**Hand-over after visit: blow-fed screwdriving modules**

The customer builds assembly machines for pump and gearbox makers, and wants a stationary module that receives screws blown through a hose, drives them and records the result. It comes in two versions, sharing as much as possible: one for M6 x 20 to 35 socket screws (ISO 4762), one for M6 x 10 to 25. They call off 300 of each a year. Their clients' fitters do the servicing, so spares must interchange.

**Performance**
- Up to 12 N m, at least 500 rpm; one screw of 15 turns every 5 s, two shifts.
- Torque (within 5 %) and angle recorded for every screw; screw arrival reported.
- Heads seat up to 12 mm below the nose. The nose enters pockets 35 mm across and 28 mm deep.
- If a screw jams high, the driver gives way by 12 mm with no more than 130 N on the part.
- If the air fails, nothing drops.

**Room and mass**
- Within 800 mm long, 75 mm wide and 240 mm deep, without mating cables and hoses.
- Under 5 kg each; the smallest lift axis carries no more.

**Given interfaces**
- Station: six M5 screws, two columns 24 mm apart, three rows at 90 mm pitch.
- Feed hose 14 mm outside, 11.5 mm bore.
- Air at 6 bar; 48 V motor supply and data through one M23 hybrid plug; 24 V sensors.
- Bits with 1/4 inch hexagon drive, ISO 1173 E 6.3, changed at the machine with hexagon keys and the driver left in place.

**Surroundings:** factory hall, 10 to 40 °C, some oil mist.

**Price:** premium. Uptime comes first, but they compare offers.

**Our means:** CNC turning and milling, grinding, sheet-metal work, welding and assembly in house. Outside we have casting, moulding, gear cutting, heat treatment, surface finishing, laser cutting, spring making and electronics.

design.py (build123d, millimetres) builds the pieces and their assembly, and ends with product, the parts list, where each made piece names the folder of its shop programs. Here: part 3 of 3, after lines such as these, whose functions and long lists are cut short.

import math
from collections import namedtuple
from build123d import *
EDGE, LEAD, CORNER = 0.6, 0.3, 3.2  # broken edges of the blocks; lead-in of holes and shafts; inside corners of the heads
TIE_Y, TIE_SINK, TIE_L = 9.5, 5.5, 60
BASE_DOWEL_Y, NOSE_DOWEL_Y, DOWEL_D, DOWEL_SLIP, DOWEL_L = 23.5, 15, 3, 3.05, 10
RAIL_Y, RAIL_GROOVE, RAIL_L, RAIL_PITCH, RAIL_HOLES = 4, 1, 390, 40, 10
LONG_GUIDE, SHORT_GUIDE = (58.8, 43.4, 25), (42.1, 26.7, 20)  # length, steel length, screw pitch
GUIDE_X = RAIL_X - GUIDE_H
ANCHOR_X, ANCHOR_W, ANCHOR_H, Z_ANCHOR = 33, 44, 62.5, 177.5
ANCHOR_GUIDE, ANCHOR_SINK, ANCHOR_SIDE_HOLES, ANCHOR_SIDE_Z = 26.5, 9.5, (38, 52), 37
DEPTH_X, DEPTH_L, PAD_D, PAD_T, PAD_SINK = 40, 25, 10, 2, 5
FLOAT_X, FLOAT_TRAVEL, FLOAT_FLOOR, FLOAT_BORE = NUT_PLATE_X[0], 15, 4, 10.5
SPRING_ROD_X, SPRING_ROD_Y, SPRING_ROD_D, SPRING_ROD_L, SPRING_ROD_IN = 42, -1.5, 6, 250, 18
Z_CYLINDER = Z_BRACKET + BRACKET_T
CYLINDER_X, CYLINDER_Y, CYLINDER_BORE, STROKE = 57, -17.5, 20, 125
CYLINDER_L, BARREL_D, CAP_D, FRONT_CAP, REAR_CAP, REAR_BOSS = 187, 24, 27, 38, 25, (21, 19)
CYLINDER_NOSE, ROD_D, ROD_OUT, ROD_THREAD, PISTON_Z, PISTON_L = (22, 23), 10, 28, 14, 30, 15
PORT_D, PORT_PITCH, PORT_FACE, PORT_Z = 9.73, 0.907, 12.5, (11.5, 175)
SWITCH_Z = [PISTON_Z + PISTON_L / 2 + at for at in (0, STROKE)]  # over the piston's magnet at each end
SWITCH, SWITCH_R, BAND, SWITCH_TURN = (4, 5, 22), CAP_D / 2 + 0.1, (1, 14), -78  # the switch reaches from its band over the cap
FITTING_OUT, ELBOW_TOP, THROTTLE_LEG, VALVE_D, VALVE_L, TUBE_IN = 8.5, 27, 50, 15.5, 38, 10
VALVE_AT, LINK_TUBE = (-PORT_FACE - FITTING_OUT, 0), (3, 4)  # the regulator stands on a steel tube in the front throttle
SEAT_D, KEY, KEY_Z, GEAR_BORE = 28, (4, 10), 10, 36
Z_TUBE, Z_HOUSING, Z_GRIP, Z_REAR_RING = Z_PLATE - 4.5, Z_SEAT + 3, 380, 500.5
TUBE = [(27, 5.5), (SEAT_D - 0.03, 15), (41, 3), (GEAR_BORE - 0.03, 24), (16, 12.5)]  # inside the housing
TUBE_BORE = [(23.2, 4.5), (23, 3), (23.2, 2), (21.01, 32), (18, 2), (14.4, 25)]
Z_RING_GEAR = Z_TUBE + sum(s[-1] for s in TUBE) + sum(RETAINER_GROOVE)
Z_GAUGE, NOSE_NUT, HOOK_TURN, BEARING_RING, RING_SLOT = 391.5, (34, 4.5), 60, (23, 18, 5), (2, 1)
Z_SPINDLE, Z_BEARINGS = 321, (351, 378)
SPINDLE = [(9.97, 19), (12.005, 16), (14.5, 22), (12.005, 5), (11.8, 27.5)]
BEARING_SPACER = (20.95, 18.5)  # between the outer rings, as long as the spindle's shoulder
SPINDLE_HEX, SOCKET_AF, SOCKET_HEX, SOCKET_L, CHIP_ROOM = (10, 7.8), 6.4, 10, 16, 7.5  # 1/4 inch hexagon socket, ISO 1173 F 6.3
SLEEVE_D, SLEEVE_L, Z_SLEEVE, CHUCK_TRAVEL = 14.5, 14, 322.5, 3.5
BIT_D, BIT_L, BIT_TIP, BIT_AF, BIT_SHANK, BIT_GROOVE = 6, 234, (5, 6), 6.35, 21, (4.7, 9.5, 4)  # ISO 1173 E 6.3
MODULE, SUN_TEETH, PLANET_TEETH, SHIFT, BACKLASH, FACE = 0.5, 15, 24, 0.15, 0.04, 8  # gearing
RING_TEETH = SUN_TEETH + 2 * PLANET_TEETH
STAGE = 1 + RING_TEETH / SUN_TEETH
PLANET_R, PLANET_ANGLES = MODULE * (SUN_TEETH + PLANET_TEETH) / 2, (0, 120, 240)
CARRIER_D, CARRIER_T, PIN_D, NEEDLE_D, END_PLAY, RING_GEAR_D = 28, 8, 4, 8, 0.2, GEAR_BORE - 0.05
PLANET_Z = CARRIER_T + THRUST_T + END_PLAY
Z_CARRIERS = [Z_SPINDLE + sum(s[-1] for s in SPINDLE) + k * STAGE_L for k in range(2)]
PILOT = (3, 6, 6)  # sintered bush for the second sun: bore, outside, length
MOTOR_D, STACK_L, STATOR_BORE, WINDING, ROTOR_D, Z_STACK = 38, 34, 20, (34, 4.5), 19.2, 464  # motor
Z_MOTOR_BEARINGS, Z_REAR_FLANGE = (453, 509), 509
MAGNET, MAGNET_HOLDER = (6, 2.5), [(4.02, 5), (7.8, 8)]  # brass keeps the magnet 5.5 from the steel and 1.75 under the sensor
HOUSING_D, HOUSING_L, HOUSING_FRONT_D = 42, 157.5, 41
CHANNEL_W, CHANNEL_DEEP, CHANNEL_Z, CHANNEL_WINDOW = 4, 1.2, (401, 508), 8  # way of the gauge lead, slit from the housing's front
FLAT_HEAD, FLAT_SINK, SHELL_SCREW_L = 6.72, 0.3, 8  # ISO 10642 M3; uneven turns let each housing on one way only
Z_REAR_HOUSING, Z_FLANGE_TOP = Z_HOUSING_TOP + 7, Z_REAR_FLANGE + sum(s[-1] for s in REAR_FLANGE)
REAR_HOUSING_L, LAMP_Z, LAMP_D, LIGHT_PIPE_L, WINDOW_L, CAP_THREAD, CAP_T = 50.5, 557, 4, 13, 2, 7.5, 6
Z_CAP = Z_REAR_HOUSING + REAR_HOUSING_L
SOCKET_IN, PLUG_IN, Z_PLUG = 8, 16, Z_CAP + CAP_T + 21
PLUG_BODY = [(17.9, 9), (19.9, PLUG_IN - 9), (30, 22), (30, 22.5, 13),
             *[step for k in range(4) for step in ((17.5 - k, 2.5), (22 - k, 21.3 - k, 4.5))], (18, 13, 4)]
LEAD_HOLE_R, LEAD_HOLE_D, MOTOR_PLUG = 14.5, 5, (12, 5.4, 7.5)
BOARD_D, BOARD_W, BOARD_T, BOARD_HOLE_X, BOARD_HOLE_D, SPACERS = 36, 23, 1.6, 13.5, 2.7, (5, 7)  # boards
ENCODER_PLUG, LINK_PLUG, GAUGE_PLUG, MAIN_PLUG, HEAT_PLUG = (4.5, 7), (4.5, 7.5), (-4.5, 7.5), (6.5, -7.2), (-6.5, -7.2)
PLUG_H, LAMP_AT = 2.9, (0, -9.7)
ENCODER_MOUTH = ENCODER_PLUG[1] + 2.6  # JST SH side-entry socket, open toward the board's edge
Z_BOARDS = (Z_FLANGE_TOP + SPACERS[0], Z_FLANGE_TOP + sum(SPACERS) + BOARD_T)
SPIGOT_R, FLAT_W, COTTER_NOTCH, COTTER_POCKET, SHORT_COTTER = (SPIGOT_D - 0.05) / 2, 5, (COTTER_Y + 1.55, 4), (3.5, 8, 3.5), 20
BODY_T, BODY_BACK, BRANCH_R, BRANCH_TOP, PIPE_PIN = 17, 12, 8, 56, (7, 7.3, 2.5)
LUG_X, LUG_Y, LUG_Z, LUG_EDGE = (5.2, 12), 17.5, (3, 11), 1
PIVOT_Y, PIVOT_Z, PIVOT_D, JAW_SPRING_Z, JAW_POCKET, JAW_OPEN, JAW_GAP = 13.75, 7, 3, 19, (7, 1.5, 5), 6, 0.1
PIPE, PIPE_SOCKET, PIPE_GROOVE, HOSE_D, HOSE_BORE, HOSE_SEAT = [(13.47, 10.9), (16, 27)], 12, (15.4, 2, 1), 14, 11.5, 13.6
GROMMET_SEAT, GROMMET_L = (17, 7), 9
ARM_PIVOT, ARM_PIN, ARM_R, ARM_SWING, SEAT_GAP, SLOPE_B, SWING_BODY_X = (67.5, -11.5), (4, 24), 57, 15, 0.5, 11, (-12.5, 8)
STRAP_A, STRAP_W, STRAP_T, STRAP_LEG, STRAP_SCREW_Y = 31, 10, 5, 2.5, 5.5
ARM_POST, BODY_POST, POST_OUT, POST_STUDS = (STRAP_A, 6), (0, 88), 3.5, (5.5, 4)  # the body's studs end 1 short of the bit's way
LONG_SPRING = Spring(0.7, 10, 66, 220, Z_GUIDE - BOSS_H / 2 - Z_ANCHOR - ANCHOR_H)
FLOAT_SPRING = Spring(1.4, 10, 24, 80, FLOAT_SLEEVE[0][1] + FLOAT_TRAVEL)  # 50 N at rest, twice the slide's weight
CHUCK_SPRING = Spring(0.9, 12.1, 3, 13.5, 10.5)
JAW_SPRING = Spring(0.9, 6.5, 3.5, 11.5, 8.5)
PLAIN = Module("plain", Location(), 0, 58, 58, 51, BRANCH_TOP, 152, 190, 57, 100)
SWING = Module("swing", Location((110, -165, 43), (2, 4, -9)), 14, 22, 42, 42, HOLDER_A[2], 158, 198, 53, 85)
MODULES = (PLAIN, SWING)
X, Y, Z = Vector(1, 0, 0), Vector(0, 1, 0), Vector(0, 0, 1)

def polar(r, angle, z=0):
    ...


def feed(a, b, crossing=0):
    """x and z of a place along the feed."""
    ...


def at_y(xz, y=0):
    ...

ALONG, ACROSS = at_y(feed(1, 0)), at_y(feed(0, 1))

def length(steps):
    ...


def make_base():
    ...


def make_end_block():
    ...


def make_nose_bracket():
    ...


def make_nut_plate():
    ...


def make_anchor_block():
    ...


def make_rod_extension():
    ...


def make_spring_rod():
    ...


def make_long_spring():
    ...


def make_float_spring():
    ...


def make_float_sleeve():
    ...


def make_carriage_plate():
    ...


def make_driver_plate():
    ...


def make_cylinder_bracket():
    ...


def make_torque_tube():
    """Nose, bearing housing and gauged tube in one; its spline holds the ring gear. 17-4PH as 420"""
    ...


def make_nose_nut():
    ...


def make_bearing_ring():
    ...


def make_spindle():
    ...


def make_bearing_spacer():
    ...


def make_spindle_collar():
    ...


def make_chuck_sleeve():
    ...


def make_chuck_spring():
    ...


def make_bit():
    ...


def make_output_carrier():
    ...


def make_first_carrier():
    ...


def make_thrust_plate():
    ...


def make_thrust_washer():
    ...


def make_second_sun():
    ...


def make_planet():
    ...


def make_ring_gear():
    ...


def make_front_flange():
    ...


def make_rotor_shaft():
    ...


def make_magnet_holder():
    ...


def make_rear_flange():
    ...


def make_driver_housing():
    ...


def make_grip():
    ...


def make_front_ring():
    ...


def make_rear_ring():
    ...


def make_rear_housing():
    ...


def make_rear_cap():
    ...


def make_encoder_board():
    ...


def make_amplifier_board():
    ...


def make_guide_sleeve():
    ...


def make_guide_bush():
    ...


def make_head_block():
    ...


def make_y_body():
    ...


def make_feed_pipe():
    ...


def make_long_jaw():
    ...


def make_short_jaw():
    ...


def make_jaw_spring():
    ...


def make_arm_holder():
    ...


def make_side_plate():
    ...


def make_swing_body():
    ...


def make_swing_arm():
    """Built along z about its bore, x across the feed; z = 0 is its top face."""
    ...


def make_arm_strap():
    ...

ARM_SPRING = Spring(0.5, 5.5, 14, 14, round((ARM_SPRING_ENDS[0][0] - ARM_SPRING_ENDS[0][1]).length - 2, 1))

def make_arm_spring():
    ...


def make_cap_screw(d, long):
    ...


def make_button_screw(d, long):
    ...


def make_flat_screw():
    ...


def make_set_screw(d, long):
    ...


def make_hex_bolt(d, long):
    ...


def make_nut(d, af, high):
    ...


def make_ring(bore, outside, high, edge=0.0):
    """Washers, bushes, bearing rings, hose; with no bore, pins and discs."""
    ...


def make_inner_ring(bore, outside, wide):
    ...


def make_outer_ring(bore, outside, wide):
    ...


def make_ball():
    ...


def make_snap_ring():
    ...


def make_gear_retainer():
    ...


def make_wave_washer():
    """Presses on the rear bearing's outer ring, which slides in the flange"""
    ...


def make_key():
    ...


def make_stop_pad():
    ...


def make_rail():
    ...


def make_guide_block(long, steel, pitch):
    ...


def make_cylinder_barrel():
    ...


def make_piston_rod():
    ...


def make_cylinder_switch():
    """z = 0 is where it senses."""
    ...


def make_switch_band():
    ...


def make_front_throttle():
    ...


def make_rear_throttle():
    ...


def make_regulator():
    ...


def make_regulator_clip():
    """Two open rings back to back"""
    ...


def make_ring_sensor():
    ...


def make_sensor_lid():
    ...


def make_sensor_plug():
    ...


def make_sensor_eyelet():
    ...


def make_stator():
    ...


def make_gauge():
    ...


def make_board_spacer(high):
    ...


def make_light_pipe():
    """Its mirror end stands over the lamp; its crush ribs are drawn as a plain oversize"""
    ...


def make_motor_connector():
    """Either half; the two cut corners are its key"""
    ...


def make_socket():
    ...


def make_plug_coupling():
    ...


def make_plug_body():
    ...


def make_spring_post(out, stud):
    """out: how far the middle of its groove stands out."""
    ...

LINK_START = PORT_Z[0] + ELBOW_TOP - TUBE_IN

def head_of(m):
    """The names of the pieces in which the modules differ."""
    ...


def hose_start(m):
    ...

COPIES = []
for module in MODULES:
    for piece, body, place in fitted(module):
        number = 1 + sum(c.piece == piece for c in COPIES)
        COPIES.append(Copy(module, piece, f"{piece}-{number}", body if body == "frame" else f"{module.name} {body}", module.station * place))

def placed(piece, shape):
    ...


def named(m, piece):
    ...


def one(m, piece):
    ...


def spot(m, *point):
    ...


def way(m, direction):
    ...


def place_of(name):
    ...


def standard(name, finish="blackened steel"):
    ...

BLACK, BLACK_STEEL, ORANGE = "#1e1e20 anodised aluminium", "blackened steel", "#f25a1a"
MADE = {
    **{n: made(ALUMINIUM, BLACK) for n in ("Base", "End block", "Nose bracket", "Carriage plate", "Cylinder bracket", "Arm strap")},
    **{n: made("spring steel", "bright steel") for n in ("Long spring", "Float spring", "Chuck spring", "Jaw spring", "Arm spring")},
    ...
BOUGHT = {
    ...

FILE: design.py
    **{n: standard(size) for n, size in {
        "Rail screw": "ISO4762 M3x12", "Tie screw": f"ISO4762 M5x{TIE_L}", "Float nut": "ISO4035 M5", "Depth screw": f"ISO4017 M5x{DEPTH_L}",
        "Depth nut": "ISO4035 M5",
        "Anchor screw": "ISO4762 M3x20", "Carriage screw": "ISO4762 M3x35", "Plate screw": "ISO4762 M4x20", "Flange screw": "ISO4762 M2.5x6",
        "Cotter screw": "ISO4762 M3x25", "Short cotter screw": f"ISO4762 M3x{SHORT_COTTER}", "Housing screw": f"ISO10642 M3x{SHELL_SCREW_L}",
        "Rod set screw": "ISO4026 M3x4", "Spigot set screw": "ISO4026 M4x5", "Pipe set screw": "ISO4026 M3x10"}.items()},
    **{n: standard(size, "stainless steel") for n, size in {
        **{head_of(m).float_screw: f"ISO4762 M5x{m.float_screw}" for m in MODULES}, "Board screw": "ISO7380 M2.5x5", "Large side screw": "ISO7380 M4x8",
        "Side screw": "ISO7380 M3x6",
        "Strap screw": "ISO7380 M2.5x8", "Frame dowel": "ISO2338 3x10", "Plate dowel": "ISO2338 3x10", "Head dowel": "ISO2338 3x10",
        "Pipe pin": "ISO2338 2.5x16", "Side dowel": "ISO2338 2x6"}.items()},
}


# Medium thread lock goes on the nose nut, bearing ring, guide sleeve, rear cap, rod stud, posts and all screws but the spigot's, the cotters
# and the depth and float screws
# Bought dowels and bushes are drawn at their nominal size, without the oversize that they are sold with
def joins(m):
    holder, body, _, hose, _, link = head_of(m)
    held = {"press": [("Plate dowel", "Carriage plate"), ("Head dowel", "Nose bracket"), ("Rod bush", "Carriage plate"), ("Jaw pin", body),
                      ("Spindle bearing inner", "Spindle"), ("Spindle collar", "Spindle"), ("Pilot bush", "Spindle"), ("Output carrier", "Spindle"),
                      ("Second sun", "First carrier"), ("Front bearing inner", "Rotor shaft"), ("Rear bearing inner", "Rotor shaft"),
                      ("Front bearing outer", "Front flange"), ("Magnet holder", "Rotor shaft"),
                      ("Light pipe", "Rear housing"), ("Lamp window", "Rear housing"), (link, "Front throttle"), (link, "Regulator"),
                      (hose, "Feed pipe"), ("Sensor grommet", hose), ("Sensor grommet", "Ring sensor"), ("Pipe pin", body), ("Arm pin", holder),
                      ("Side dowel", holder)],
            "glue": [("Motor stator", "Driver housing"), ("Motor rotor", "Rotor shaft"), ("Motor socket", "Rear flange"),
                     ("Encoder magnet", "Magnet holder"), ("Strain gauge", "Torque tube"), ("Stop pad", "End block")],
            "clamp": [("Switch band", "Cylinder barrel"), ("Regulator clip", "Cylinder barrel"), ("Regulator clip", "Regulator")]}
    pairs = [[copy, one(m, host), how] for how, some in held.items() for piece, host in some for copy in named(m, piece)]
    pairs += [[copy, one(m, host), "press"] for copy, host in zip(named(m, "Frame dowel"), ["Base"] * 2 + ["Nose bracket"] * 2)]
    pairs += [[copy, one(m, host), "press"] for copy, host in zip(named(m, "Planet pin"), ["Output carrier"] * 3 + ["First carrier"] * 3)]
    pairs += [[*pair, "clamp"] for pair in zip(named(m, "Switch band"), named(m, "Cylinder switch"))]
    return pairs + [[*pair, "press"] for pair in zip(named(m, "Needle bearing"), named(m, "Planet"))]


def joints(m):
    def joint(name, kind, on, moves, at, axis, **more):
        return {"name": f"{m.name} {name}", "type": kind, "on": on if on == "frame" else f"{m.name} {on}", "moves": f"{m.name} {moves}",
                "at": spot(m, at), "axis": way(m, axis), **more}

    axial = lambda z: (0, 0, z - m.drop)
    rows = [joint("float", "slide", "frame", "anchor", (GUIDE_X, RAIL_Y, Z_ANCHOR + ANCHOR_GUIDE - m.drop), Z, range=[0, FLOAT_TRAVEL]),
            joint("feed", "slide", "anchor", "carriage", (CYLINDER_X, CYLINDER_Y, Z_CYLINDER - m.drop), -Z, range=[0, STROKE]),
            joint("spindle", "hinge", "carriage", "spindle", axial(Z_BEARINGS[1]), -Z),
            joint("first carrier", "hinge", "carriage", "first carrier", axial(Z_CARRIERS[1]), -Z),
            joint("rotor", "hinge", "carriage", "rotor", axial(Z_STACK), -Z),
            joint("chuck", "slide", "spindle", "chuck sleeve", axial(Z_SLEEVE), Z, range=[0, CHUCK_TRAVEL])]
    for stage, carrier, z in (("output", "spindle", Z_CARRIERS[0]), ("first", "first carrier", Z_CARRIERS[1])):
        rows += [joint(f"{stage} planet {k}", "hinge", carrier, f"{stage} planet {k}", polar(PLANET_R, a, z + PLANET_Z + FACE / 2 - m.drop), -Z)
                 for k, a in enumerate(PLANET_ANGLES, 1)]
    rows += [joint(name, "hinge", "frame", name, (0, side * PIVOT_Y, m.jaw_top + PIVOT_Z), X * side, range=[0, JAW_OPEN])
             for name, side in (("far jaw", 1), ("near jaw", -1))]
    return rows + [joint("arm", "hinge", "frame", "arm", at_y(feed(*ARM_PIVOT, m.crossing)), Y, range=[0, ARM_SWING])] * (m is SWING)


def stops(m):
    holder, body, jaw_piece, *_ = head_of(m)
    far, near = named(m, jaw_piece)
    rows = [("float", 0, one(m, "Depth screw"), one(m, "Stop pad")), ("float", FLOAT_TRAVEL, one(m, "Anchor block"), one(m, "Float sleeve")),
            *[("feed", at, one(m, "Cylinder barrel"), one(m, "Piston rod")) for at in (0, STROKE)],
            ("chuck", 0, one(m, "Chuck sleeve"), one(m, "Snap ring")), ("chuck", CHUCK_TRAVEL, one(m, "Chuck sleeve"), one(m, "Spindle collar")),
            ("far jaw", 0, far, near), ("near jaw", 0, near, far), ("far jaw", JAW_OPEN, far, one(m, body)),
            ("near jaw", JAW_OPEN, near, one(m, body))]
    rows += [("arm", at, arm, one(m, holder)) for arm in named(m, "Swing arm") for at in (0, ARM_SWING)]
    return [{"joint": f"{m.name} {joint}", "at": at, "between": pair} for joint, at, *pair in rows]


def couples(m):
    """Each planet rolls in the fixed ring gear, and the first of each stage turns its sun."""
    planets, rows = named(m, "Planet"), []
    for stage, carrier, sun_joint, sun, three in (("output", "spindle", "first carrier", "Second sun", planets[:3]),
                                                  ("first", "first carrier", "rotor", "Rotor shaft", planets[3:])):
        rows += [{"follows": f"{m.name} {stage} planet {k}", "drive": f"{m.name} {carrier}", "ratio": -RING_TEETH / PLANET_TEETH,
                  "between": [planet, one(m, "Ring gear")], "planet": True} for k, planet in enumerate(three, 1)]
        rows += [{"follows": f"{m.name} {sun_joint}", "drive": f"{m.name} {carrier}", "ratio": STAGE, "between": [one(m, sun), three[0]],
                  "planet": True}]
    return rows

def springs(m):
    def seated(copy, spring, low, high):
        ends = [list((place_of(copy) * Pos(0, 0, z)).position) for z in (0, spring.fitted)]
        return {"copy": copy, **{k: [b if b == "frame" else f"{m.name} {b}", end] for k, b, end in zip(("from", "to"), (low, high), ends)}}

    rows = [seated(one(m, "Long spring"), LONG_SPRING, "anchor", "carriage"), seated(one(m, "Chuck spring"), CHUCK_SPRING, "chuck sleeve", "spindle"),
            seated(one(m, "Float spring"), FLOAT_SPRING, "anchor", "frame")]
    rows += [seated(copy, JAW_SPRING, "frame", side) for copy, side in zip(named(m, "Jaw spring"), ("far jaw", "near jaw"))]
    return rows + [seated(copy, ARM_SPRING, "arm", "frame") for copy in named(m, "Arm spring")]


# Supply, all from the controller through the orange cable: 48 V three-phase, 8 A lasting and 22 A peak, through the motor plug to the motor
# (its power stage, fuse and two-channel stop are in the controller), and earth to the socket's shell; 5 V, 100 mA, to the amplifier board, and
# on from there to the two gauges, the winding's thermistor and the encoder board. The rotor's absolute angle, the torque, the winding's
# temperature and the calibration go back as frames on one shielded RS-485 pair. Both leads to the socket have a loop, so that they are plugged
# with the rear housing held beside them. 24 V, 30 mA each, from the feeder's inputs to the two cylinder switches (leads) and to the ring
# sensor, where the module ends at the M12 plug. The feeder blows a screw only while the home switch is on.
# Air, 0.6 MPa, from the station's 5/2 valve: down, through the regulator and the front throttle to the rod side; up, through the rear
# throttle, whose check valve holds the slide until it is piloted open. The pilot hose is teed off the down hose ahead of the regulator, so
# that it has the full pressure at any thrust. The regulator sets the bit's thrust. Up to 0.23 MPa the float stays seated, so that the depth
# switch is true; beyond that it yields at 50 to 88 N, as it does on a knock.
# The two supply hoses and the pilot hose with its tee are fitted at the station and left out
def cables(m):
    def cable(d, finish, *points):
        return {"d": d, "finish": finish,
                "through": [[f"{m.name} carriage", spot(m, Vector(p) - Z * m.drop), way(m, Vector(v).normalized())] for p, v in points]}

    def switch_lead(*points):
        """Up the far side of the barrel"""
        start = Vector(CYLINDER_X, CYLINDER_Y, Z_CYLINDER)
        return cable(2, "white plastic", *[(start + polar(SWITCH_R + SWITCH[0] / 2, SWITCH_TURN + turn, z), Z) for turn, z in points])

    def over_the_edge(x, y):
        """Up past the amplifier board and down into a plug on it."""
        return [((x, LEAD_HOLE_R, plugs + 2), Z), ((x, (y + LEAD_HOLE_R) / 2, plugs + 2 + (LEAD_HOLE_R - y) / 2), -Y), ((x, y, plugs), -Z)]

    def loop(r, start, turn, low, high):
        """Spare length, laid round the rear housing's inside."""
        return [(polar(r, start + turn * k / 3, low + (high - low) * k / 3), polar(1, start + turn * k / 3 + 90, 0.1)) for k in range(4)]

    wall, low, high, socket = HOUSING_D / 2 - CHANNEL_DEEP / 2, *CHANNEL_Z, Z_CAP + CAP_T - SOCKET_IN
    plug, encoder, plugs = Z_PLUG + length(PLUG_BODY) - PLUG_IN, Z_BOARDS[0] + BOARD_T + PLUG_H / 2, Z_BOARDS[1] + BOARD_T + PLUG_H
    winding, (home, depth) = Z_STACK + STACK_L + WINDING[1], [z + SWITCH[2] / 2 for z in SWITCH_Z]
    return [cable(11.5, f"{ORANGE} plastic", ((0, 0, plug), Z), ((-1.5, 0, plug + 30), (-0.1, 0, 1)), ((-11.5, 0, plug + 84), (-0.27, 0, 1))),
            cable(3, "red plastic", ((0, -LEAD_HOLE_R, winding), Z), ((0, -LEAD_HOLE_R, Z_FLANGE_TOP), Z)),
            cable(3, "red plastic", ((4.2, -LEAD_HOLE_R, Z_FLANGE_TOP + 2 * MOTOR_PLUG[2]), Z), *loop(15.5, -35, 210, plugs + 9, plugs + 12),
                  ((-5, -5, socket), (0.4, 0, 1))),
            cable(1, "white plastic", ((0, TUBE[-1][0] / 2 + 0.2, Z_GAUGE + 1), Y), ((0, 15.5, low - 8), Y), ((0, wall, low - 2), Z),
                  ((0, wall, high - CHANNEL_WINDOW), Z),
                  ((0, LEAD_HOLE_R, Z_REAR_FLANGE + 1), Z), ((0, LEAD_HOLE_R, Z_FLANGE_TOP), Z), *over_the_edge(*GAUGE_PLUG)),
            cable(1, "black plastic", ((-1.5, LEAD_HOLE_R - 0.5, winding), Z), ((-1.5, LEAD_HOLE_R - 0.5, Z_FLANGE_TOP), Z),
                  ((HEAT_PLUG[0] - 3, LEAD_HOLE_R - 1, plugs + 1), Z), ((HEAT_PLUG[0] - 2, 3, plugs + 5), -Y), ((*HEAT_PLUG, plugs), -Z)),
            cable(1, "grey plastic", ((ENCODER_PLUG[0], ENCODER_MOUTH, encoder), Y), ((ENCODER_PLUG[0], BOARD_W / 2, encoder), Y),
                  ((LINK_PLUG[0], LEAD_HOLE_R, encoder + LEAD_HOLE_R - BOARD_W / 2), Z), *over_the_edge(*LINK_PLUG)),
            cable(2, "grey plastic", ((*MAIN_PLUG, plugs), Z), *loop(10, 5, 260, plugs + 8, plugs + 14), ((4, -3, socket), (0.4, 0.4, 1))),
            switch_lead((180, home), (158, home + 25), (158, CYLINDER_L)), switch_lead((180, depth), (180, CYLINDER_L)),
            cable(0.6, "white plastic", *[(polar(TUBE[-1][0] / 2 + 0.5, a, Z_GAUGE + 1), polar(1, a + 90)) for a in range(110, 251, 35)])]


def flows(m):
    """Air from the regulator's and the rear throttle's tube socket to each side of the piston."""
    at = lambda x, z: spot(m, CYLINDER_X + x, CYLINDER_Y, Z_CYLINDER + z - m.drop)
    inlet = -PORT_FACE - FITTING_OUT - 10
    return [{"of": "air", "bar": 6, "in": at(VALVE_AT[0], m.regulator + VALVE_L - 4), "out": at(-ROD_D / 2 - 1, PORT_Z[0]), "bore": 2},
            {"of": "air", "bar": 6, "in": at(inlet, PORT_Z[1] - 23), "out": at(0, PISTON_Z + STROKE), "bore": 2}]


def order(m):
    holder, body, jaw_piece, hose, float_screw, link = head_of(m)

    def put(what, direction, travel, **more):
        copies = named(m, what) if isinstance(what, str) else what
        return [{"put": copies, "from": way(m, direction), "travel": travel, **more}] * bool(copies)

    def along_own(piece, travel, axis=Z, some=slice(None)):
        """Each copy comes along an axis of its own, as screws do."""
        turned = lambda p: list((p * Pos(axis)).position - p.position)
        return [{"put": [copy], "from": turned(place_of(copy)), "travel": travel} for copy in named(m, piece)[some]]

    def aside(name, first, steps, direction, travel):
        return [{"group": f"{m.name} {name}", "steps": [{"put": named(m, first) if isinstance(first, str) else first}, *steps]},
                *put([f"@{m.name} {name}"], direction, travel)]

    def bearing(name, k=0):
        return [named(m, f"{name} bearing {ring}")[k] for ring in ("inner", "outer")]

    def planets(stage):
        steps = [s for k in range(3 * stage, 3 * stage + 3)
                 for s in aside(f"planet {k + 1}", [named(m, "Planet")[k]], put([named(m, "Needle bearing")[k]], Z, 10), Z, 12)]
        return [*put([named(m, "Thrust plate")[stage]], Z, 12), *steps, *put([named(m, "Thrust washer")[stage]], Z, 5)]

    pins, dowels, frame_dowels, screws = (named(m, n) for n in ("Planet pin", "Plate dowel", "Frame dowel", "Plate screw"))
    driver = [
        *along_own("Strain gauge", 20, polar(1, 30)), *put("Gear retainer", Z, 10),
        *aside("spindle set", "Spindle", [*put(bearing("Spindle", 1), Z, 50), *put("Bearing spacer", -Z, 60), *put(bearing("Spindle"), -Z, 38),
                                          *put("Spindle collar", -Z, 32), *put("Pilot bush", Z, 8)], -Z, 80),
        *put("Bearing ring", -Z, 26), *put("Chuck spring", -Z, 22), *put("Chuck ball", Y, 20), *put("Chuck sleeve", -Z, 18), *put("Snap ring", -Z, 8),
        *aside("output carrier set", "Output carrier", put(pins[:3], Z, 10), Z, 12), *planets(0),
        *aside("first carrier set", "First carrier", [*put("Second sun", -Z, 10), *put(pins[3:], Z, 10)], Z, 20), *planets(1),
        *put("Ring gear", Z, 45), *put("Driver housing", Z, 85), *along_own("Housing screw", 10, some=slice(3)),
        *aside("rotor set", "Rotor shaft", [*put(bearing("Front"), -Z, 25), *put("Front flange", -Z, 30), *put("Magnet holder", Z, 8),
                                            *put("Encoder magnet", Z, 5), *put("Motor rotor", Z, 82), *put(bearing("Rear"), Z, 34)], Z, 90),
        *put("Motor stator", Z, 85), *put("Rear ring", Z, 45), *put("Wave washer", Z, 28), *put("Rear flange", Z, 34), *along_own("Flange screw", 10),
        *put("Grip", -Z, 185), *put("Front ring", -Z, 62), *put("Nose key", X, 15), *put([one(m, "Motor socket"), one(m, "Motor plug")], Z, 10),
        *put("Short spacer", Z, 8), *put("Encoder board", Z, 15), *put("Long spacer", Z, 8), *put("Amplifier board", Z, 10),
        *put("Board screw", Z, 8),
        *aside("rear set", "Rear housing", [*put("Light pipe", -Y, 16), *put("Lamp window", -X, 5), *put("Rear cap", Z, 10),
                                            *put("Driver socket", Z, 10)], Z, 30), *along_own("Housing screw", 10, some=slice(3, 6))]
    cylinder = [*put("Cylinder bracket", -Z, 170), *put("Cylinder nut", -Z, 155)]
    regulator = [{"group": f"{m.name} regulator set", "steps": [{"put": named(m, "Regulator clip")}, *put("Regulator", -X, 20)]},
                 {"put": [f"@{m.name} regulator set"], "path": [way(m, Z * (TUBE_IN + 2)), way(m, polar(30, 110))]}]
    carriage = [
        *put("Rod bush", Z, 26), *put("Short guide block", X, 10),
        *put("Carriage screw", -X, 38), *put(dowels[:2], -Z, 8), *put(dowels[2:], Z, 8), *put("Driver plate", -Z, 10), *put(screws[:2], -Z, 22),
        *aside("cylinder set", [one(m, "Cylinder barrel"), one(m, "Piston rod")], cylinder, Z, 185), *put(screws[2:], Z, 240),
        {"put": named(m, "Switch band"), "in_place": "opened"}, *along_own("Cylinder switch", 5, -X), *put("Front throttle", -X, 30),
        *put(link, Z, 12), *regulator, *aside("driver", "Torque tube", driver, Z, 180), *put("Nose nut", -Z, 28), *put("Rear throttle", -X, 10)]
    jaws = [s for copy, spring, side in zip(named(m, jaw_piece), named(m, "Jaw spring"), (Y, -Y))
            for s in (*put([spring], side, 12), *put([copy], side, 20))] + put("Jaw pin", -X, 50)
    if m is PLAIN:
        head = [*aside("body set", body, jaws, -Z, 25), *put("Spigot set screw", X, 10), *put("Cotter screw", -X, 28), *put("Feed pipe", ALONG, 15),
                *put("Pipe pin", -Y, 20)]
    else:
        arm = [*put("Arm strap", -ACROSS, 20), *along_own("Strap screw", 10), *along_own("Arm post", 10)]
        head = [*aside("body set", body, [*jaws, *along_own("Body post", 10)], -Z, 25), *put("Spigot set screw", X, 10),
                *put("Short cotter screw", X, 22), *aside("arm set", "Swing arm", arm, -ACROSS, 30),
                *put("Arm pin", -Y, 30), *put("Side dowel", -Y, 8), *put("Side plate", -Y, 8), *put("Large side screw", -Y, 10),
                *put("Side screw", -Y, 10),
                *[s for copy, side in zip(named(m, "Arm spring"), (-Y, Y)) for s in put([copy], side, 15)], *put("Feed pipe", ALONG, 15),
                *put("Pipe set screw", -ACROSS, 15)]
    frame = [
        *put("Rail", -X, 15), *put("Rail screw", -X, 15), *put(frame_dowels[:2], -X, 8),
        *aside("end set", "End block", [*put("Stop pad", Z, 8), *put("Nut plate", -Z, 10)], -X, 10),
        *aside("bracket set", "Nose bracket", [*put(frame_dowels[2:], X, 8), *put("Head dowel", -Z, 8)], -X, 10), *put("Tie screw", X, TIE_L + 5),
        *put("Float nut", Z, 10),
        *aside("anchor set", "Anchor block", [*put("Long guide block", X, 15), *put("Anchor screw", -X, 30), *put("Depth nut", -Z, 8),
                                              *put("Depth screw", -Z, 30)], Z, 395),
        *put("Float spring", Z, 65), *put("Float sleeve", Z, 50), *put(float_screw, Z, 100),
        *put("Rod extension", -Y, 15), *put("Spring rod", Z, 22), *put("Rod set screw", -X, 12), *put("Long spring", Z, 240),
        *put("Guide sleeve", Z, 35), *put(holder, -Z, 20), *aside("carriage set", "Carriage plate", carriage, Z, 240),
        *put("Bit", -Z, 250, aside={one(m, "Chuck sleeve"): way(m, Z * CHUCK_TRAVEL), one(m, "Chuck ball"): way(m, Y * 0.7)}),
        *put("Guide bush", -Z, 35), *head, *put(hose, ALONG, 15), *put("Sensor grommet", ALONG, 55),
        *put([copy for piece in ("Ring sensor", "Sensor lid", "Sensor plug", "Sensor eyelet") for copy in named(m, piece)], ALONG, 55),
        *put([one(m, "Plug coupling"), one(m, "Plug body")], Z, 15)]
    return [*put("Base", Z, 20), *frame]


def tolerances():
    """The spigot that centres the motor on the gears, and the two lengths that leave the spindle's bearings their play."""
    def held(datums, *features):
        return {"general": "ISO 2768-mK", "datums": [list(d) for d in datums], "features": [{**f, "at": list(f["at"])} for f in features]}

    collar, shoulder, between = length(TUBE[:2]), length(SPINDLE[:2]), SPINDLE[2][1]
    bearing, spigot = Z * (Z_BEARINGS[1] - Z_TUBE), polar(TUBE[-2][0] / 2, 90, length(TUBE[:3]) + TUBE[-2][1] / 2)
    gears, spacer = Z * (Z_RING_GEAR - Z_HOUSING), sum(BEARING_SPACER) / 4
    ledge = (SPINDLE[1][0] + SPINDLE[2][0]) / 4
    return {"Torque tube": held([(0, GEAR_BORE / 2, collar), bearing], {"at": bearing, "d": TUBE_BORE[3][0], "size": "H7"},
                                {"at": spigot, "size": "h7", "position": 0.03}),
            "Driver housing": held([(0, -(GEAR_BORE + HOUSING_FRONT_D) / 4, 0), gears], {"at": gears, "d": GEAR_BORE, "size": "H7"}),
            "Spindle": held([(ledge, 0, shoulder)], {"at": (ledge, 0, shoulder + between), "place": 0.02}),
            "Bearing spacer": held([(spacer, 0, 0)], {"at": (spacer, 0, between), "place": 0.02})}


def cycle():
    """Both modules drive a screw: the bit feeds and turns, the jaws part, the float yields, and all returns."""
    move = lambda seconds, **values: {"move": {f"{m.name} {k.replace('_', ' ')}": v for m in MODULES for k, v in values.items()}, "seconds": seconds}
    return [move(1.4, feed=95, spindle=360), move(0.5, feed=108, spindle=720, far_jaw=3, near_jaw=3), move(1.4, feed=STROKE, spindle=2160, float=8),
            move(0.6, spindle=2250, float=0), move(0.6, feed=95), move(1.5, feed=0, far_jaw=0, near_jaw=0)]


def each(table):
    return [row for m in MODULES for row in table(m)]


if __name__ == "__main__":
    assembly = Compound(children=[
        *placed("Base", make_base()),  # Base
        *placed("End block", make_end_block()),  # End block
        *placed("Nose bracket", make_nose_bracket()),  # Nose bracket
        *placed("Nut plate", make_nut_plate()),  # Nut plate
        *placed("Anchor block", make_anchor_block()),  # Anchor block
        *placed("Rod extension", make_rod_extension()),  # Rod extension
        *placed("Spring rod", make_spring_rod()),  # Spring rod
        *placed("Long spring", make_long_spring()),  # Long spring
        *placed("Float spring", make_float_spring()),  # Float spring
        *placed("Float sleeve", make_float_sleeve()),  # Float sleeve
        *placed("Carriage plate", make_carriage_plate()),  # Carriage plate
        *placed("Driver plate", make_driver_plate()),  # Driver plate
        *placed("Cylinder bracket", make_cylinder_bracket()),  # Cylinder bracket
        *placed("Torque tube", make_torque_tube()),  # Torque tube
        *placed("Nose nut", make_nose_nut()),  # Nose nut
        *placed("Bearing ring", make_bearing_ring()),  # Bearing ring
        *placed("Spindle", make_spindle()),  # Spindle
        *placed("Bearing spacer", make_bearing_spacer()),  # Bearing spacer
        *placed("Spindle collar", make_spindle_collar()),  # Spindle collar
        *placed("Chuck sleeve", make_chuck_sleeve()),  # Chuck sleeve
        *placed("Chuck spring", make_chuck_spring()),  # Chuck spring
        *placed("Bit", make_bit()),  # Bit
        *placed("Output carrier", make_output_carrier()),  # Output carrier
        *placed("First carrier", make_first_carrier()),  # First carrier
        *placed("Thrust plate", make_thrust_plate()),  # Thrust plate
        *placed("Thrust washer", make_thrust_washer()),  # Thrust washer
        *placed("Second sun", make_second_sun()),  # Second sun
        *placed("Planet", make_planet()),  # Planet
        *placed("Ring gear", make_ring_gear()),  # Ring gear
        *placed("Front flange", make_front_flange()),  # Front flange
        *placed("Rotor shaft", make_rotor_shaft()),  # Rotor shaft
        *placed("Magnet holder", make_magnet_holder()),  # Magnet holder
        *placed("Rear flange", make_rear_flange()),  # Rear flange
        *placed("Driver housing", make_driver_housing()),  # Driver housing
        *placed("Grip", make_grip()),  # Grip
        *placed("Front ring", make_front_ring()),  # Front ring
        *placed("Rear ring", make_rear_ring()),  # Rear ring
        *placed("Rear housing", make_rear_housing()),  # Rear housing
        *placed("Rear cap", make_rear_cap()),  # Rear cap
        *placed("Encoder board", make_encoder_board()),  # Encoder board
        *placed("Amplifier board", make_amplifier_board()),  # Amplifier board
        *placed("Guide sleeve", make_guide_sleeve()),  # Guide sleeve
        *placed("Guide bush", make_guide_bush()),  # Guide bush
        *placed("Head block", make_head_block()),  # Head block
        *placed("Y body", make_y_body()),  # Y body
        *placed("Feed pipe", make_feed_pipe()),  # Feed pipe
        *placed("Long jaw", make_long_jaw()),  # Long jaw
        *placed("Short jaw", make_short_jaw()),  # Short jaw
        *placed("Jaw spring", make_jaw_spring()),  # Jaw spring
        *placed("Arm holder", make_arm_holder()),  # Arm holder
        *placed("Side plate", make_side_plate()),  # Side plate
        *placed("Swing body", make_swing_body()),  # Swing body
        *placed("Swing arm", make_swing_arm()),  # Swing arm
        *placed("Arm strap", make_arm_strap()),  # Arm strap
        *placed("Arm spring", make_arm_spring()),  # Arm spring
        *placed("Rail", make_rail()),  # Rail
        *placed("Long guide block", make_guide_block(*LONG_GUIDE)),  # Long guide block
        *placed("Short guide block", make_guide_block(*SHORT_GUIDE)),  # Short guide block
        *placed("Cylinder barrel", make_cylinder_barrel()),  # Cylinder barrel
        *placed("Piston rod", make_piston_rod()),  # Piston rod
        *placed("Cylinder nut", make_nut(CYLINDER_NOSE[0], 27, 10)),  # Cylinder nut
        *placed("Cylinder switch", make_cylinder_switch()),  # Cylinder switch
        *placed("Switch band", make_switch_band()),  # Switch band
        *placed("Front throttle", make_front_throttle()),  # Front throttle
        *placed("Rear throttle", make_rear_throttle()),  # Rear throttle
        *placed("Regulator", make_regulator()),  # Regulator
        *placed("Regulator clip", make_regulator_clip()),  # Regulator clip
        *placed("Long link tube", make_ring(*LINK_TUBE, PLAIN.regulator + TUBE_IN - LINK_START)),  # Long link tube
        *placed("Short link tube", make_ring(*LINK_TUBE, SWING.regulator + TUBE_IN - LINK_START)),  # Short link tube
        *placed("Ring sensor", make_ring_sensor()),  # Ring sensor
        *placed("Sensor lid", make_sensor_lid()),  # Sensor lid
        *placed("Sensor grommet", make_ring(HOSE_SEAT, GROMMET_SEAT[0] + 0.4, GROMMET_L, 0.5)),  # Sensor grommet
        *placed("Sensor plug", make_sensor_plug()),  # Sensor plug
        *placed("Sensor eyelet", make_sensor_eyelet()),  # Sensor eyelet
        *placed("Long feed tube", make_ring(HOSE_BORE, HOSE_D, PLAIN.hose_top - hose_start(PLAIN))),  # Long feed tube
        *placed("Short feed tube", make_ring(HOSE_BORE, HOSE_D, SWING.hose_top - hose_start(SWING))),  # Short feed tube
        *placed("Motor stator", make_stator()),  # Motor stator
        *placed("Motor rotor", make_ring(10, ROTOR_D, STACK_L, LEAD)),  # Motor rotor
        *placed("Encoder magnet", make_ring(0, *MAGNET, 0.2)),  # Encoder magnet
        *placed("Strain gauge", make_gauge()),  # Strain gauge
        *placed("Driver socket", make_socket()),  # Driver socket
        *placed("Motor socket", make_motor_connector()),  # Motor socket
        *placed("Motor plug", make_motor_connector()),  # Motor plug
        *placed("Light pipe", make_light_pipe()),  # Light pipe
        *placed("Lamp window", make_ring(0, LAMP_D + 0.08, WINDOW_L)),  # Lamp window
        *placed("Plug coupling", make_plug_coupling()),  # Plug coupling
        *placed("Plug body", make_plug_body()),  # Plug body
        *placed("Spindle bearing inner", make_inner_ring(12, 21, 5)),  # Spindle bearing inner
        *placed("Spindle bearing outer", make_outer_ring(12, 21, 5)),  # Spindle bearing outer
        *placed("Front bearing inner", make_inner_ring(10, 19, 5)),  # Front bearing inner
        *placed("Front bearing outer", make_outer_ring(10, 19, 5)),  # Front bearing outer
        *placed("Rear bearing inner", make_inner_ring(8, 16, 5)),  # Rear bearing inner
        *placed("Rear bearing outer", make_outer_ring(8, 16, 5)),  # Rear bearing outer
        *placed("Needle bearing", make_ring(PIN_D + 0.02, NEEDLE_D, FACE, LEAD)),  # Needle bearing
        *placed("Planet pin", make_ring(0, PIN_D, CARRIER_T + FACE, LEAD)),  # Planet pin
        *placed("Pilot bush", make_ring(PILOT[0] + 0.02, *PILOT[1:], 0.2)),  # Pilot bush
        *placed("Rod bush", make_ring(SPRING_ROD_D + 0.04, 8, 10, LEAD)),  # Rod bush
        *placed("Wave washer", make_wave_washer()),  # Wave washer
        *placed("Chuck ball", make_ball()),  # Chuck ball
        *placed("Snap ring", make_snap_ring()),  # Snap ring
        *placed("Gear retainer", make_gear_retainer()),  # Gear retainer
        *placed("Nose key", make_key()),  # Nose key
        *placed("Stop pad", make_stop_pad()),  # Stop pad
        *placed("Short spacer", make_board_spacer(SPACERS[0])),  # Short spacer
        *placed("Long spacer", make_board_spacer(SPACERS[1])),  # Long spacer
        *placed("Arm post", make_spring_post(POST_OUT, POST_STUDS[0])),  # Arm post
        *placed("Body post", make_spring_post(STRAP_LEG + POST_OUT, POST_STUDS[1])),  # Body post
        *placed("Rail screw", make_cap_screw(3, 12)),  # Rail screw
        *placed("Tie screw", make_cap_screw(5, TIE_L)),  # Tie screw
        *placed("Float screw", make_cap_screw(5, PLAIN.float_screw)),  # Float screw
        *placed("Short float screw", make_cap_screw(5, SWING.float_screw)),  # Short float screw
        *placed("Float nut", make_nut(5, 8, 2.5)),  # Float nut
        *placed("Depth screw", make_hex_bolt(5, DEPTH_L)),  # Depth screw
        *placed("Depth nut", make_nut(5, 8, 2.5)),  # Depth nut
        *placed("Anchor screw", make_cap_screw(3, 20)),  # Anchor screw
        *placed("Carriage screw", make_cap_screw(3, 35)),  # Carriage screw
        *placed("Plate screw", make_cap_screw(4, 20)),  # Plate screw
        *placed("Flange screw", make_cap_screw(2.5, 6)),  # Flange screw
        *placed("Board screw", make_button_screw(2.5, 5)),  # Board screw
        *placed("Cotter screw", make_cap_screw(3, 25)),  # Cotter screw
        *placed("Short cotter screw", make_cap_screw(3, SHORT_COTTER)),  # Short cotter screw
        *placed("Large side screw", make_button_screw(4, 8)),  # Large side screw
        *placed("Side screw", make_button_screw(3, 6)),  # Side screw
        *placed("Strap screw", make_button_screw(2.5, 8)),  # Strap screw
        *placed("Rod set screw", make_set_screw(3, 4)),  # Rod set screw
        *placed("Housing screw", make_flat_screw()),  # Housing screw
        *placed("Spigot set screw", make_set_screw(4, 5)),  # Spigot set screw
        *placed("Pipe set screw", make_set_screw(3, 10)),  # Pipe set screw
        *placed("Frame dowel", make_ring(0, DOWEL_D, DOWEL_L, LEAD)),  # Frame dowel
        *placed("Plate dowel", make_ring(0, DOWEL_D, DOWEL_L, LEAD)),  # Plate dowel
        *placed("Head dowel", make_ring(0, DOWEL_D, DOWEL_L, LEAD)),  # Head dowel
        *placed("Jaw pin", make_ring(0, PIVOT_D, 2 * LUG_X[1], LEAD)),  # Jaw pin
        *placed("Pipe pin", make_ring(0, PIPE_PIN[2], 16, 0.25)),  # Pipe pin
        *placed("Arm pin", make_ring(0, *ARM_PIN, 0.4)),  # Arm pin
        *placed("Side dowel", make_ring(0, 2, 6, 0.2)),  # Side dowel
    ])

    product = {
        "name": "Blow-feed screwdriving modules, plain head and swing-arm head",
        "yearly": 300,  # of each head
        "pieces": {**{n: {"folder": n.lower().replace(" ", "_"), **p} for n, p in MADE.items()}, **BOUGHT},
        "bodies": {b: [c.name for c in COPIES if c.body == b] for b in dict.fromkeys(c.body for c in COPIES)},
        "joins": each(joins),
        "joints": each(joints),
        "stops": each(stops),
        "couples": each(couples),
        "followers": [{"joint": "swing arm", "between": [one(SWING, "Swing arm"), one(SWING, "Bit")], "toward": -1}],
        "springs": each(springs),
        "drives": each(lambda m: [
            {"joint": f"{m.name} feed", "by": [one(m, "Piston rod"), one(m, "Cylinder barrel")], "rated": 100, "peak": 141, "speed": 300},
            {"joint": f"{m.name} spindle", "by": [one(m, "Motor stator"), one(m, "Motor rotor")], "rated": 4.8, "peak": 12, "speed": 3600}]),
        "tools": [{"on": one(m, "Bit"), "at": spot(m, 0, 0, Z_SPINDLE + SOCKET_L - BIT_L - m.drop), "payload_kg": 0.008} for m in MODULES],
        "cables": each(cables),
        "order": each(order),
        "tolerances": tolerances(),
        "show": cycle(),
        "stands": False,
        "mounted": each(lambda m: named(m, "Base")),
        "spec": {"grams": 8000, "volts": 48,  # mass estimated: 4 kg a module, which a robot of 5 kg payload carries
                 "flows": each(flows),
                 "loads": each(lambda m: [{"joint": f"{m.name} spindle", "newton_metres": 12}])},
    }
